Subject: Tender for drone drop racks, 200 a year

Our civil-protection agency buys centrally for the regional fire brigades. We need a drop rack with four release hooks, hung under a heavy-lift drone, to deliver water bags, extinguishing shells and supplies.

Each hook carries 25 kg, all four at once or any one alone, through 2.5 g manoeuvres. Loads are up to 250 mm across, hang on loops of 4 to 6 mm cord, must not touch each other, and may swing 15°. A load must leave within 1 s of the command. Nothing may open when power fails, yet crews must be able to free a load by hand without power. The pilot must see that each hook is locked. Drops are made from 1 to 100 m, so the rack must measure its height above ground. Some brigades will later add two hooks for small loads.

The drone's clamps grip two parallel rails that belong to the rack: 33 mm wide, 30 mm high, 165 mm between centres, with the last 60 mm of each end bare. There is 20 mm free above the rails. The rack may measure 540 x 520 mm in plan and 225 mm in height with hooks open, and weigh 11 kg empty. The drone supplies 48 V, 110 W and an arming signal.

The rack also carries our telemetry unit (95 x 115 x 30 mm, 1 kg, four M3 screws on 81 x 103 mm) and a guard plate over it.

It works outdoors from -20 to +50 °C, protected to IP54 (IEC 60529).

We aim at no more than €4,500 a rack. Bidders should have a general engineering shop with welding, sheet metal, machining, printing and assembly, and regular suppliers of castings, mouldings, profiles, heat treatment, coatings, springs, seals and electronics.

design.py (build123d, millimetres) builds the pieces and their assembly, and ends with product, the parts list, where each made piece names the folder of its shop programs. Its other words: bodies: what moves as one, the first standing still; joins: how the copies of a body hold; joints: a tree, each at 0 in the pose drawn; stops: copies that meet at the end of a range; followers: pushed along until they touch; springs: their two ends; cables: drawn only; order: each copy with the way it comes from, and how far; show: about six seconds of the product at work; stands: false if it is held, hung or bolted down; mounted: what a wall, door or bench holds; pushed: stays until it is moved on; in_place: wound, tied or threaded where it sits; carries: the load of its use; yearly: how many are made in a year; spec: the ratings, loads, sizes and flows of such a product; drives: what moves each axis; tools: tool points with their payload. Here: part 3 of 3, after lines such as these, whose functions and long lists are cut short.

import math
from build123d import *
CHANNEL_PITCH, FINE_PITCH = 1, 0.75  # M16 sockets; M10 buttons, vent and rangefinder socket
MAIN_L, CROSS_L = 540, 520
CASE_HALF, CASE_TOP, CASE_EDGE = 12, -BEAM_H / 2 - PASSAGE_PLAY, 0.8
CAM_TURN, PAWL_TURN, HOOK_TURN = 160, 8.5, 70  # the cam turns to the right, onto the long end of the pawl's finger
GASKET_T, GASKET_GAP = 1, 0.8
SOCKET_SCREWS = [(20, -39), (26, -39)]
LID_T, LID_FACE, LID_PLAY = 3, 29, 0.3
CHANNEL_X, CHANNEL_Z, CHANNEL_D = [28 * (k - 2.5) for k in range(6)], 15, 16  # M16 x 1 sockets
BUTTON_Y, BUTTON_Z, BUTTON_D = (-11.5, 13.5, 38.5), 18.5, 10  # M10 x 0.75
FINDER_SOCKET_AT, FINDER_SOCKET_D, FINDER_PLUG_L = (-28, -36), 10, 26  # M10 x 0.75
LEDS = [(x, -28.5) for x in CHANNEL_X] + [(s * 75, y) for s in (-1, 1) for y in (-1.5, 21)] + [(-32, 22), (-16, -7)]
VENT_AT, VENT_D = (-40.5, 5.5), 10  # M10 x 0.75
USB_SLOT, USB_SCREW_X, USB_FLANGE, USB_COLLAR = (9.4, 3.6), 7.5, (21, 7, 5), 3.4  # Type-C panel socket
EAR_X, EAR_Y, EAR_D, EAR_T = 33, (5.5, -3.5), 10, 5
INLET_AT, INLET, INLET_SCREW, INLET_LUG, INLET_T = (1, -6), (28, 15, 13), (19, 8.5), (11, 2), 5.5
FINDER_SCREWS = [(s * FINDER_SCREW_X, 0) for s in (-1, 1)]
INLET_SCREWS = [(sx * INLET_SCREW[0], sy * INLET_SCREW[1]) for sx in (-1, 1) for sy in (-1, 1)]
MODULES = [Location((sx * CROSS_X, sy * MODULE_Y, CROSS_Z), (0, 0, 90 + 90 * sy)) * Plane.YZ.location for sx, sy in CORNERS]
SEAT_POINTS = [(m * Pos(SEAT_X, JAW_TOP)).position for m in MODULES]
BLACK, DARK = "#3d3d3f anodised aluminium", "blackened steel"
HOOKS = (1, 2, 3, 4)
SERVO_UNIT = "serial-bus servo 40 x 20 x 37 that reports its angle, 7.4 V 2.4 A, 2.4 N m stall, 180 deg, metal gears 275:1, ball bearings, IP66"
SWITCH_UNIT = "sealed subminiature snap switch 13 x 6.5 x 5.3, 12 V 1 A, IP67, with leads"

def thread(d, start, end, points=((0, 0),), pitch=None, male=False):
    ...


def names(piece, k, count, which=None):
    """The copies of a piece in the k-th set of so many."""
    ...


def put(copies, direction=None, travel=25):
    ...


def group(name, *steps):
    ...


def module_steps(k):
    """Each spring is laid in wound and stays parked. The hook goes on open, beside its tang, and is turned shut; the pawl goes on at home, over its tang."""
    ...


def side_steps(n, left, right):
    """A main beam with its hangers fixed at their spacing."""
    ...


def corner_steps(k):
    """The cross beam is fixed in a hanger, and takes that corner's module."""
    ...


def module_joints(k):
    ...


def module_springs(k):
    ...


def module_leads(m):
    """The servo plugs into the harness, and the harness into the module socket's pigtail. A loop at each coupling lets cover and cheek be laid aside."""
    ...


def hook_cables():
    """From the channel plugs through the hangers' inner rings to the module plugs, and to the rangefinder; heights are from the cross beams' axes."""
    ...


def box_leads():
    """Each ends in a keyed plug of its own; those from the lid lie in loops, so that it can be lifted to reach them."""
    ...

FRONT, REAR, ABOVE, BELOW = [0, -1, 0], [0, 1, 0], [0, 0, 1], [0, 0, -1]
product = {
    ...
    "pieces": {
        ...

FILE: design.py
        "Panel screw": {"bought": "slotted tall-head panel screw M3 x 8", "material": "stainless steel 304", "finish": DARK, "threads": thread(3, 0, -EAR_T - LID_T, male=True)},
        "Servo case": {"bought": SERVO_UNIT, "finish": "black plastic", "grams": 60},
        "Servo output": {"bought": SERVO_UNIT, "material": "stainless steel 304", "finish": "steel", "grams": 2.4},
        "Switch": {"bought": SWITCH_UNIT, "finish": "black plastic", "grams": 2},
        "Switch plunger": {"bought": SWITCH_UNIT, "finish": "red plastic", "grams": 0.1},
        "Grommet": {"bought": "slit three-wire sealing grommet for a 7 mm hole", "material": "silicone", "finish": "black rubber"},
        **{f"{name} {half}": {"bought": f"keyed in-line {half}, {rating}", "finish": finish, "grams": grams} for half in ("socket", "plug") for name, rating, finish, grams in (
            ("Harness", "6 poles, 3 A, IP67", "black plastic", 1), ("Servo", "3 poles, 3 A", "black plastic", 0.3), ("Supply", "XT30, 2 poles, 15 A", "yellow plastic", 1))},
        "Feed grommet": {"bought": "push-in three-wire sealing grommet for a 12 mm hole", "material": "silicone", "finish": "black rubber"},
        "Module socket": {"bought": "right-angle flanged socket, 6 poles, 5 A, IP67, with potted pigtail", "finish": "#2c2c2e plastic", "grams": 8, "threads": thread(2.5, CASE_HALF, CASE_HALF + 7, SOCKET_SCREWS)},
        "Module plug": {"bought": "flat keyed latching cable plug, 6 poles, 5 A, IP67", "finish": "#3d3d3f plastic", "grams": 5},
        "Channel socket": {"bought": "circular panel socket M16 x 1, 6 poles, 5 A, IP67, with seal and leads", "material": "stainless steel 303", "finish": DARK, "grams": 12,
                           "threads": thread(CHANNEL_D, 0, -8, pitch=CHANNEL_PITCH, male=True) + thread(CHANNEL_D, 2, 10, pitch=CHANNEL_PITCH, male=True)},
        "Channel plug": {"bought": "circular keyed cable plug M16 x 1, 6 poles, 5 A, IP67", "finish": "#2c2c2e plastic", "grams": 14, "threads": thread(CHANNEL_D, 2, 10.5, pitch=CHANNEL_PITCH)},
        "Channel cap": {"bought": "sealing cap M16 x 1", "finish": "#2c2c2e plastic", "grams": 4, "threads": thread(CHANNEL_D, 2, 10.5, pitch=CHANNEL_PITCH)},
        "Button": {"bought": "momentary push button M10 x 0.75, 24 V 0.2 A, IP67, with seal and leads", "material": "stainless steel 303", "finish": DARK, "grams": 5,
                   "threads": thread(BUTTON_D, 0, -9, pitch=FINE_PITCH, male=True)},
        "Buzzer vent": {"bought": "acoustic membrane vent M10 x 0.75, IP67", "finish": "#3d3d3f plastic", "grams": 1, "threads": thread(VENT_D, 0, -LID_T, pitch=FINE_PITCH, male=True)},
        "Finder socket": {"bought": "circular panel socket M8 on an M10 x 0.75 body, 4 poles, IP67, with seal and leads", "finish": "steel", "grams": 5,
                          "threads": thread(FINDER_SOCKET_D, 0, -5, pitch=FINE_PITCH, male=True) + thread(8, 3, 10, pitch=1, male=True)},
        "Finder plug": {"bought": "circular keyed cable plug M8, 4 poles, IP67", "finish": "black plastic", "grams": 5, "threads": thread(8, 4, 10.5, pitch=1)},
        "Light pipe": {"bought": "press-in light pipe 3 x 9.3", "material": "PC", "finish": "#8a8a8c plastic", "grams": 0.1},
        "USB socket": {"bought": "Type-C panel socket, IP67, with six-core lead", "finish": "#1c1c1c plastic", "grams": 3, "threads": thread(2, GASKET_GAP, -USB_FLANGE[2], [(s * USB_SCREW_X, 0) for s in (-1, 1)])},
        "Power inlet": {"bought": "flanged oval power connector, 2 + 1 poles, 60 V 30 A, IP67, with potted leads", "finish": "#1c1c1c plastic", "grams": 18, "threads": thread(2.5, 0, -INLET_T, INLET_SCREWS)},
        "Rangefinder": {"bought": "laser rangefinder 100 m, 3.3 V 0.4 W, serial, IP67, with lead", "finish": "black plastic", "grams": 35, "threads": thread(3, 0, -8, FINDER_SCREWS)},
        "Cord": {"bought": "polyester cord loop 4 mm", "material": "fabric", "finish": "white plastic", "grams": 2},
        "Bag": {"bought": "polyethylene drop bag 2 l", "material": "LDPE", "finish": "clear"},  # bag and cord are the load that is dropped; the water counts as payload
    },
    "bodies": {"frame": ["Main beam-1"], **{f"{name} {k}": copies for k in HOOKS for name, copies in (
        ("cam", [f"Servo output-{k}", f"Cam shaft-{k}", f"O-ring-{k}"]), ("pawl", [f"Pawl-{k}", f"Pivot pin-{2 * k - 1}"]), ("hook", [f"Hook-{k}", f"Pivot pin-{2 * k}"]),
        ("pawl sensor", [f"Switch plunger-{2 * k - 1}"]), ("hook sensor", [f"Switch plunger-{2 * k}"]), ("bag", [f"Cord-{k}", f"Bag-{k}"]))}},
    "joins": [*[[copy, "Tray-1", "press"] for copy in names("Clinch nut", 1, 4) + names("Standoff", 1, 4)],  # self-clinching: the sheet flows into their groove
              *[[copy, "Lid-1", "press"] for copy in names("Light pipe", 1, len(LEDS)) + ["Feed grommet-1"]],
              ["Thermal pad-1", "Control case-1", "glue"],  # self-adhesive on one side
              ["Supply socket-1", "Lid-1", "glue"], ["Supply plug-1", "Supply socket-1", "press"],  # the in-line sockets are bedded in silicone against the rotors' vibration
              *[join for k in HOOKS for join in (
                  *[[copy, f"Hook body-{k}", "press"] for copy in names("Bush", k, 5, [1, 2]) + [f"Dowel-{k}", f"Stop pin-{k}", f"Grommet-{k}"]],
                  *[[copy, f"Hook cheek-{k}", "press"] for copy in names("Bush", k, 5, [3, 4, 5])],
                  [f"Harness socket-{k}", f"Hook body-{k}", "glue"], [f"Servo socket-{k}", f"Servo cover-{k}", "glue"],
                  [f"Pivot pin-{2 * k - 1}", f"Pawl-{k}", "press"], [f"Pivot pin-{2 * k}", f"Hook-{k}", "press"],
                  *[[f"{name} plug-{k}", f"{name} socket-{k}", "press"] for name in ("Module", "Harness", "Servo")],
                  [f"Cord-{k}", f"Bag-{k}", "tie"])]],
    "joints": [joint for k in HOOKS for joint in module_joints(k)],
    "stops": [stop for k in HOOKS for stop in ({"joint": f"hook {k}", "at": HOOK_TURN, "between": [f"Hook-{k}", f"Stop pin-{k}"]},
                                               {"joint": f"pawl {k}", "at": 0, "between": [f"Pawl-{k}", f"Hook body-{k}"]})],
    "followers": [follower for k in HOOKS for follower in (
        {"joint": f"pawl {k}", "between": [f"Pawl-{k}", f"Cam shaft-{k}"], "pushed": True},
        {"joint": f"pawl sensor {k}", "between": [f"Switch plunger-{2 * k - 1}", f"Pawl-{k}"], "toward": 1},
        {"joint": f"hook sensor {k}", "between": [f"Switch plunger-{2 * k}", f"Hook-{k}"], "toward": 1},
        {"joint": f"bag {k}", "between": [f"Cord-{k}", f"Hook-{k}"], "toward": 1})],
    "springs": [spring for k in HOOKS for spring in module_springs(k)],
    "drives": [{"joint": f"cam {k}", "by": [f"Servo case-{k}", f"Servo output-{k}"], "rated": 0.8, "peak": 2.4, "speed": 400, "brake": False} for k in HOOKS],
    "tools": [{"on": f"Hook-{k}", "at": list(SEAT_POINTS[k - 1]), "payload_kg": 25} for k in HOOKS],
    "carries": [{"on": [f"Hook-{k}"], "newtons": 245} for k in HOOKS],
    # Supply: 48 V from the aircraft (18 to 51 V), 110 W, 150 W peak; inlet, two 0.75 mm2 leads and an XT30 pair under the lid. On the power board follow
    # a 10 A fuse that breaks 1000 A at 125 V DC, the surge clamp, and a 100 V transistor that starts softly and cuts the converters off above 57 V.
    # Servo rails: three TPS54560 on the power board, each 7.4 V 5 A for two hooks; each hook has a 3 A fuse and its own plug.
    # The controller drives no more than four servos at a time, with six hooks too: six stalled would take 107 W before losses.
    # Logic rail: LV2862X (60 V) on the power board, 3.3 V 0.6 A, by the link (3.3 V, two returns, three enables, voltage sense) to the main board, buzzer, LEDs and rangefinder.
    # Each servo (2.4 A at stall; driver and position sensor inside) and its two switches: harness, module socket, cable of 2 x 0.34 + 4 x 0.08 mm2 and channel socket;
    # from there two cores go to the power board and four (servo data, pawl home, hook shut, return) to the controller. No brakes: the pawl's spring and the cam lock.
    # A hook counts as secure only while both switches are made and its servo has reported the cam at 0.
    # Six loading buttons, three Type-C sockets (USB, each with its CC lines) and the rangefinder's socket (serial) plug into the main board.
    # No lead fits a socket of another kind there: buttons have 2 poles, the arming line 3, hooks 4, the rangefinder 5, Type-C sockets 6 and the link 7.
    # Stop circuit: a servo rail is off unless controller and watchdog agree, and either the aircraft's arming line on the inlet's pilot pin is high
    # or one of that rail's two loading buttons is held down. So the rack is loaded disarmed.
    "cables": hook_cables() + [cable for m in MODULES for cable in module_leads(m)] + box_leads(),
    "order": [
        *[step for k in HOOKS for step in module_steps(k)],
        group("tray", put("Tray-1"), put(names("Clinch nut", 1, 4), BELOW), put(names("Standoff", 1, 4), BELOW, 60)),
        group("finder", put("Finder bracket-1"), put("Rangefinder-1", BELOW), put(names("Finder screw", 1, 2), ABOVE, 65)),
        group("inlet", put("Power housing-1"), put("Power inlet-1", REAR, 30), put(names("Inlet screw", 1, 4), FRONT)),
        group("lid", put("Lid-1"), put(names("Light pipe", 1, len(LEDS)), FRONT), put(["Buzzer vent-1", "Feed grommet-1"], FRONT),
              put(names("Port gasket", 1, 3), REAR), put(names("USB socket", 1, 3), REAR), put(names("Port screw", 1, 6), FRONT), put(names("Port pad", 1, 2), FRONT),
              put(names("Pad screw", 1, 8), FRONT), put("@inlet", FRONT), put(names("Ear screw", 1, 2), FRONT), put(names("Panel screw", 1, 2), FRONT),
              put("Supply socket-1", REAR), put("Supply plug-1", BELOW, 7)),  # the lid's leads are plugged with it held over the open case
        group("box", put("Control case-1"), put(names("Channel socket", 1, 6), BELOW), put(names("Button", 1, 3), [-1, 0, 0]), put(names("Button", 2, 3), [1, 0, 0]),
              put("Finder socket-1", REAR), put("Thermal pad-1", FRONT, 45), put("Power board-1", FRONT, 45), put(names("Board screw", 1, 4), FRONT, 45),
              put("Main board-1", FRONT, 35), put(names("Board screw", 2, 4), FRONT, 35), put(names("Spacer", 2, 4), FRONT),
              put("Lid gasket-1", FRONT), put("@lid", FRONT, 30), put(names("Spacer", 1, 4), FRONT), put(names("Lid screw", 1, 4), FRONT, 35)),
        group("near side", *side_steps(1, 1, 2)),
        group("far side", *side_steps(2, 4, 3), put(names("Beam sleeve", 2, 2), REAR, 35), put(names("Beam washer", 2, 2), FRONT), put(names("Bracket bolt", 1, 2), FRONT, 50),
              put(names("Bracket washer", 1, 2), REAR), put(names("Bracket nut", 1, 2), REAR)),
        put("@near side"), put(names("Cross beam", 1, 2), REAR, 350), *corner_steps(1), *corner_steps(2),
        # the box goes on before the far beam is in the driver's way; its bolts carry sleeves and pad, and guide it
        put(names("Beam sleeve", 1, 2), FRONT, 35), put("@finder", REAR), put(names("Beam washer", 1, 2), REAR), put(names("Box bolt", 1, 2), REAR, 55),
        put("Case pad-1", FRONT), put("@box", FRONT, 40), put("Finder plug-1", REAR),
        put("@far side", REAR, 210), *corner_steps(3), *corner_steps(4),
        put("@tray", ABOVE, 50), put(names("Tray bolt", 1, 2), ABOVE, 45), put(names("Tray nut", 1, 2), BELOW),
        put("Guard-1", ABOVE), put(names("Guard screw", 1, 4), ABOVE),
        put(names("Channel plug", 1, 4) + names("Channel cap", 1, 2), BELOW),
        # in use the bag's loop is laid on the open hook, which is then pushed shut
        *[step for k in HOOKS for step in ({"put": [f"Cord-{k}"], "in_place": "tied"}, put(f"Bag-{k}", BELOW, 20))],
    ],
    "show": [step for pair in ((1, 3), (2, 4)) for step in (
        {"move": {f"cam {k}": CAM_TURN for k in pair}, "seconds": 1}, {"move": {f"hook {k}": HOOK_TURN for k in pair}, "seconds": 1.2},
        {"move": {f"cam {k}": 0 for k in pair}, "seconds": 0.8})],
    "stands": False,
    "mounted": ["Main beam-1", "Main beam-2"],  # the aircraft's quick-release clamps grip their ends and are left out
    "spec": {"size": [MAIN_L, CROSS_L, None], "grams": 9900, "volts": 48, "watts": 110, "ip": 54,
             # 25 kg on the jaw presses the latch faces together with 121 N; with their grease washed out, friction and the spring hold the pawl with 1.5 N m
             "work": [{"drive": "cam 1", "by": "motor", "out": "pawl 1", "travel": PAWL_TURN, "newtons": 1500, "rated": 800}]},
}
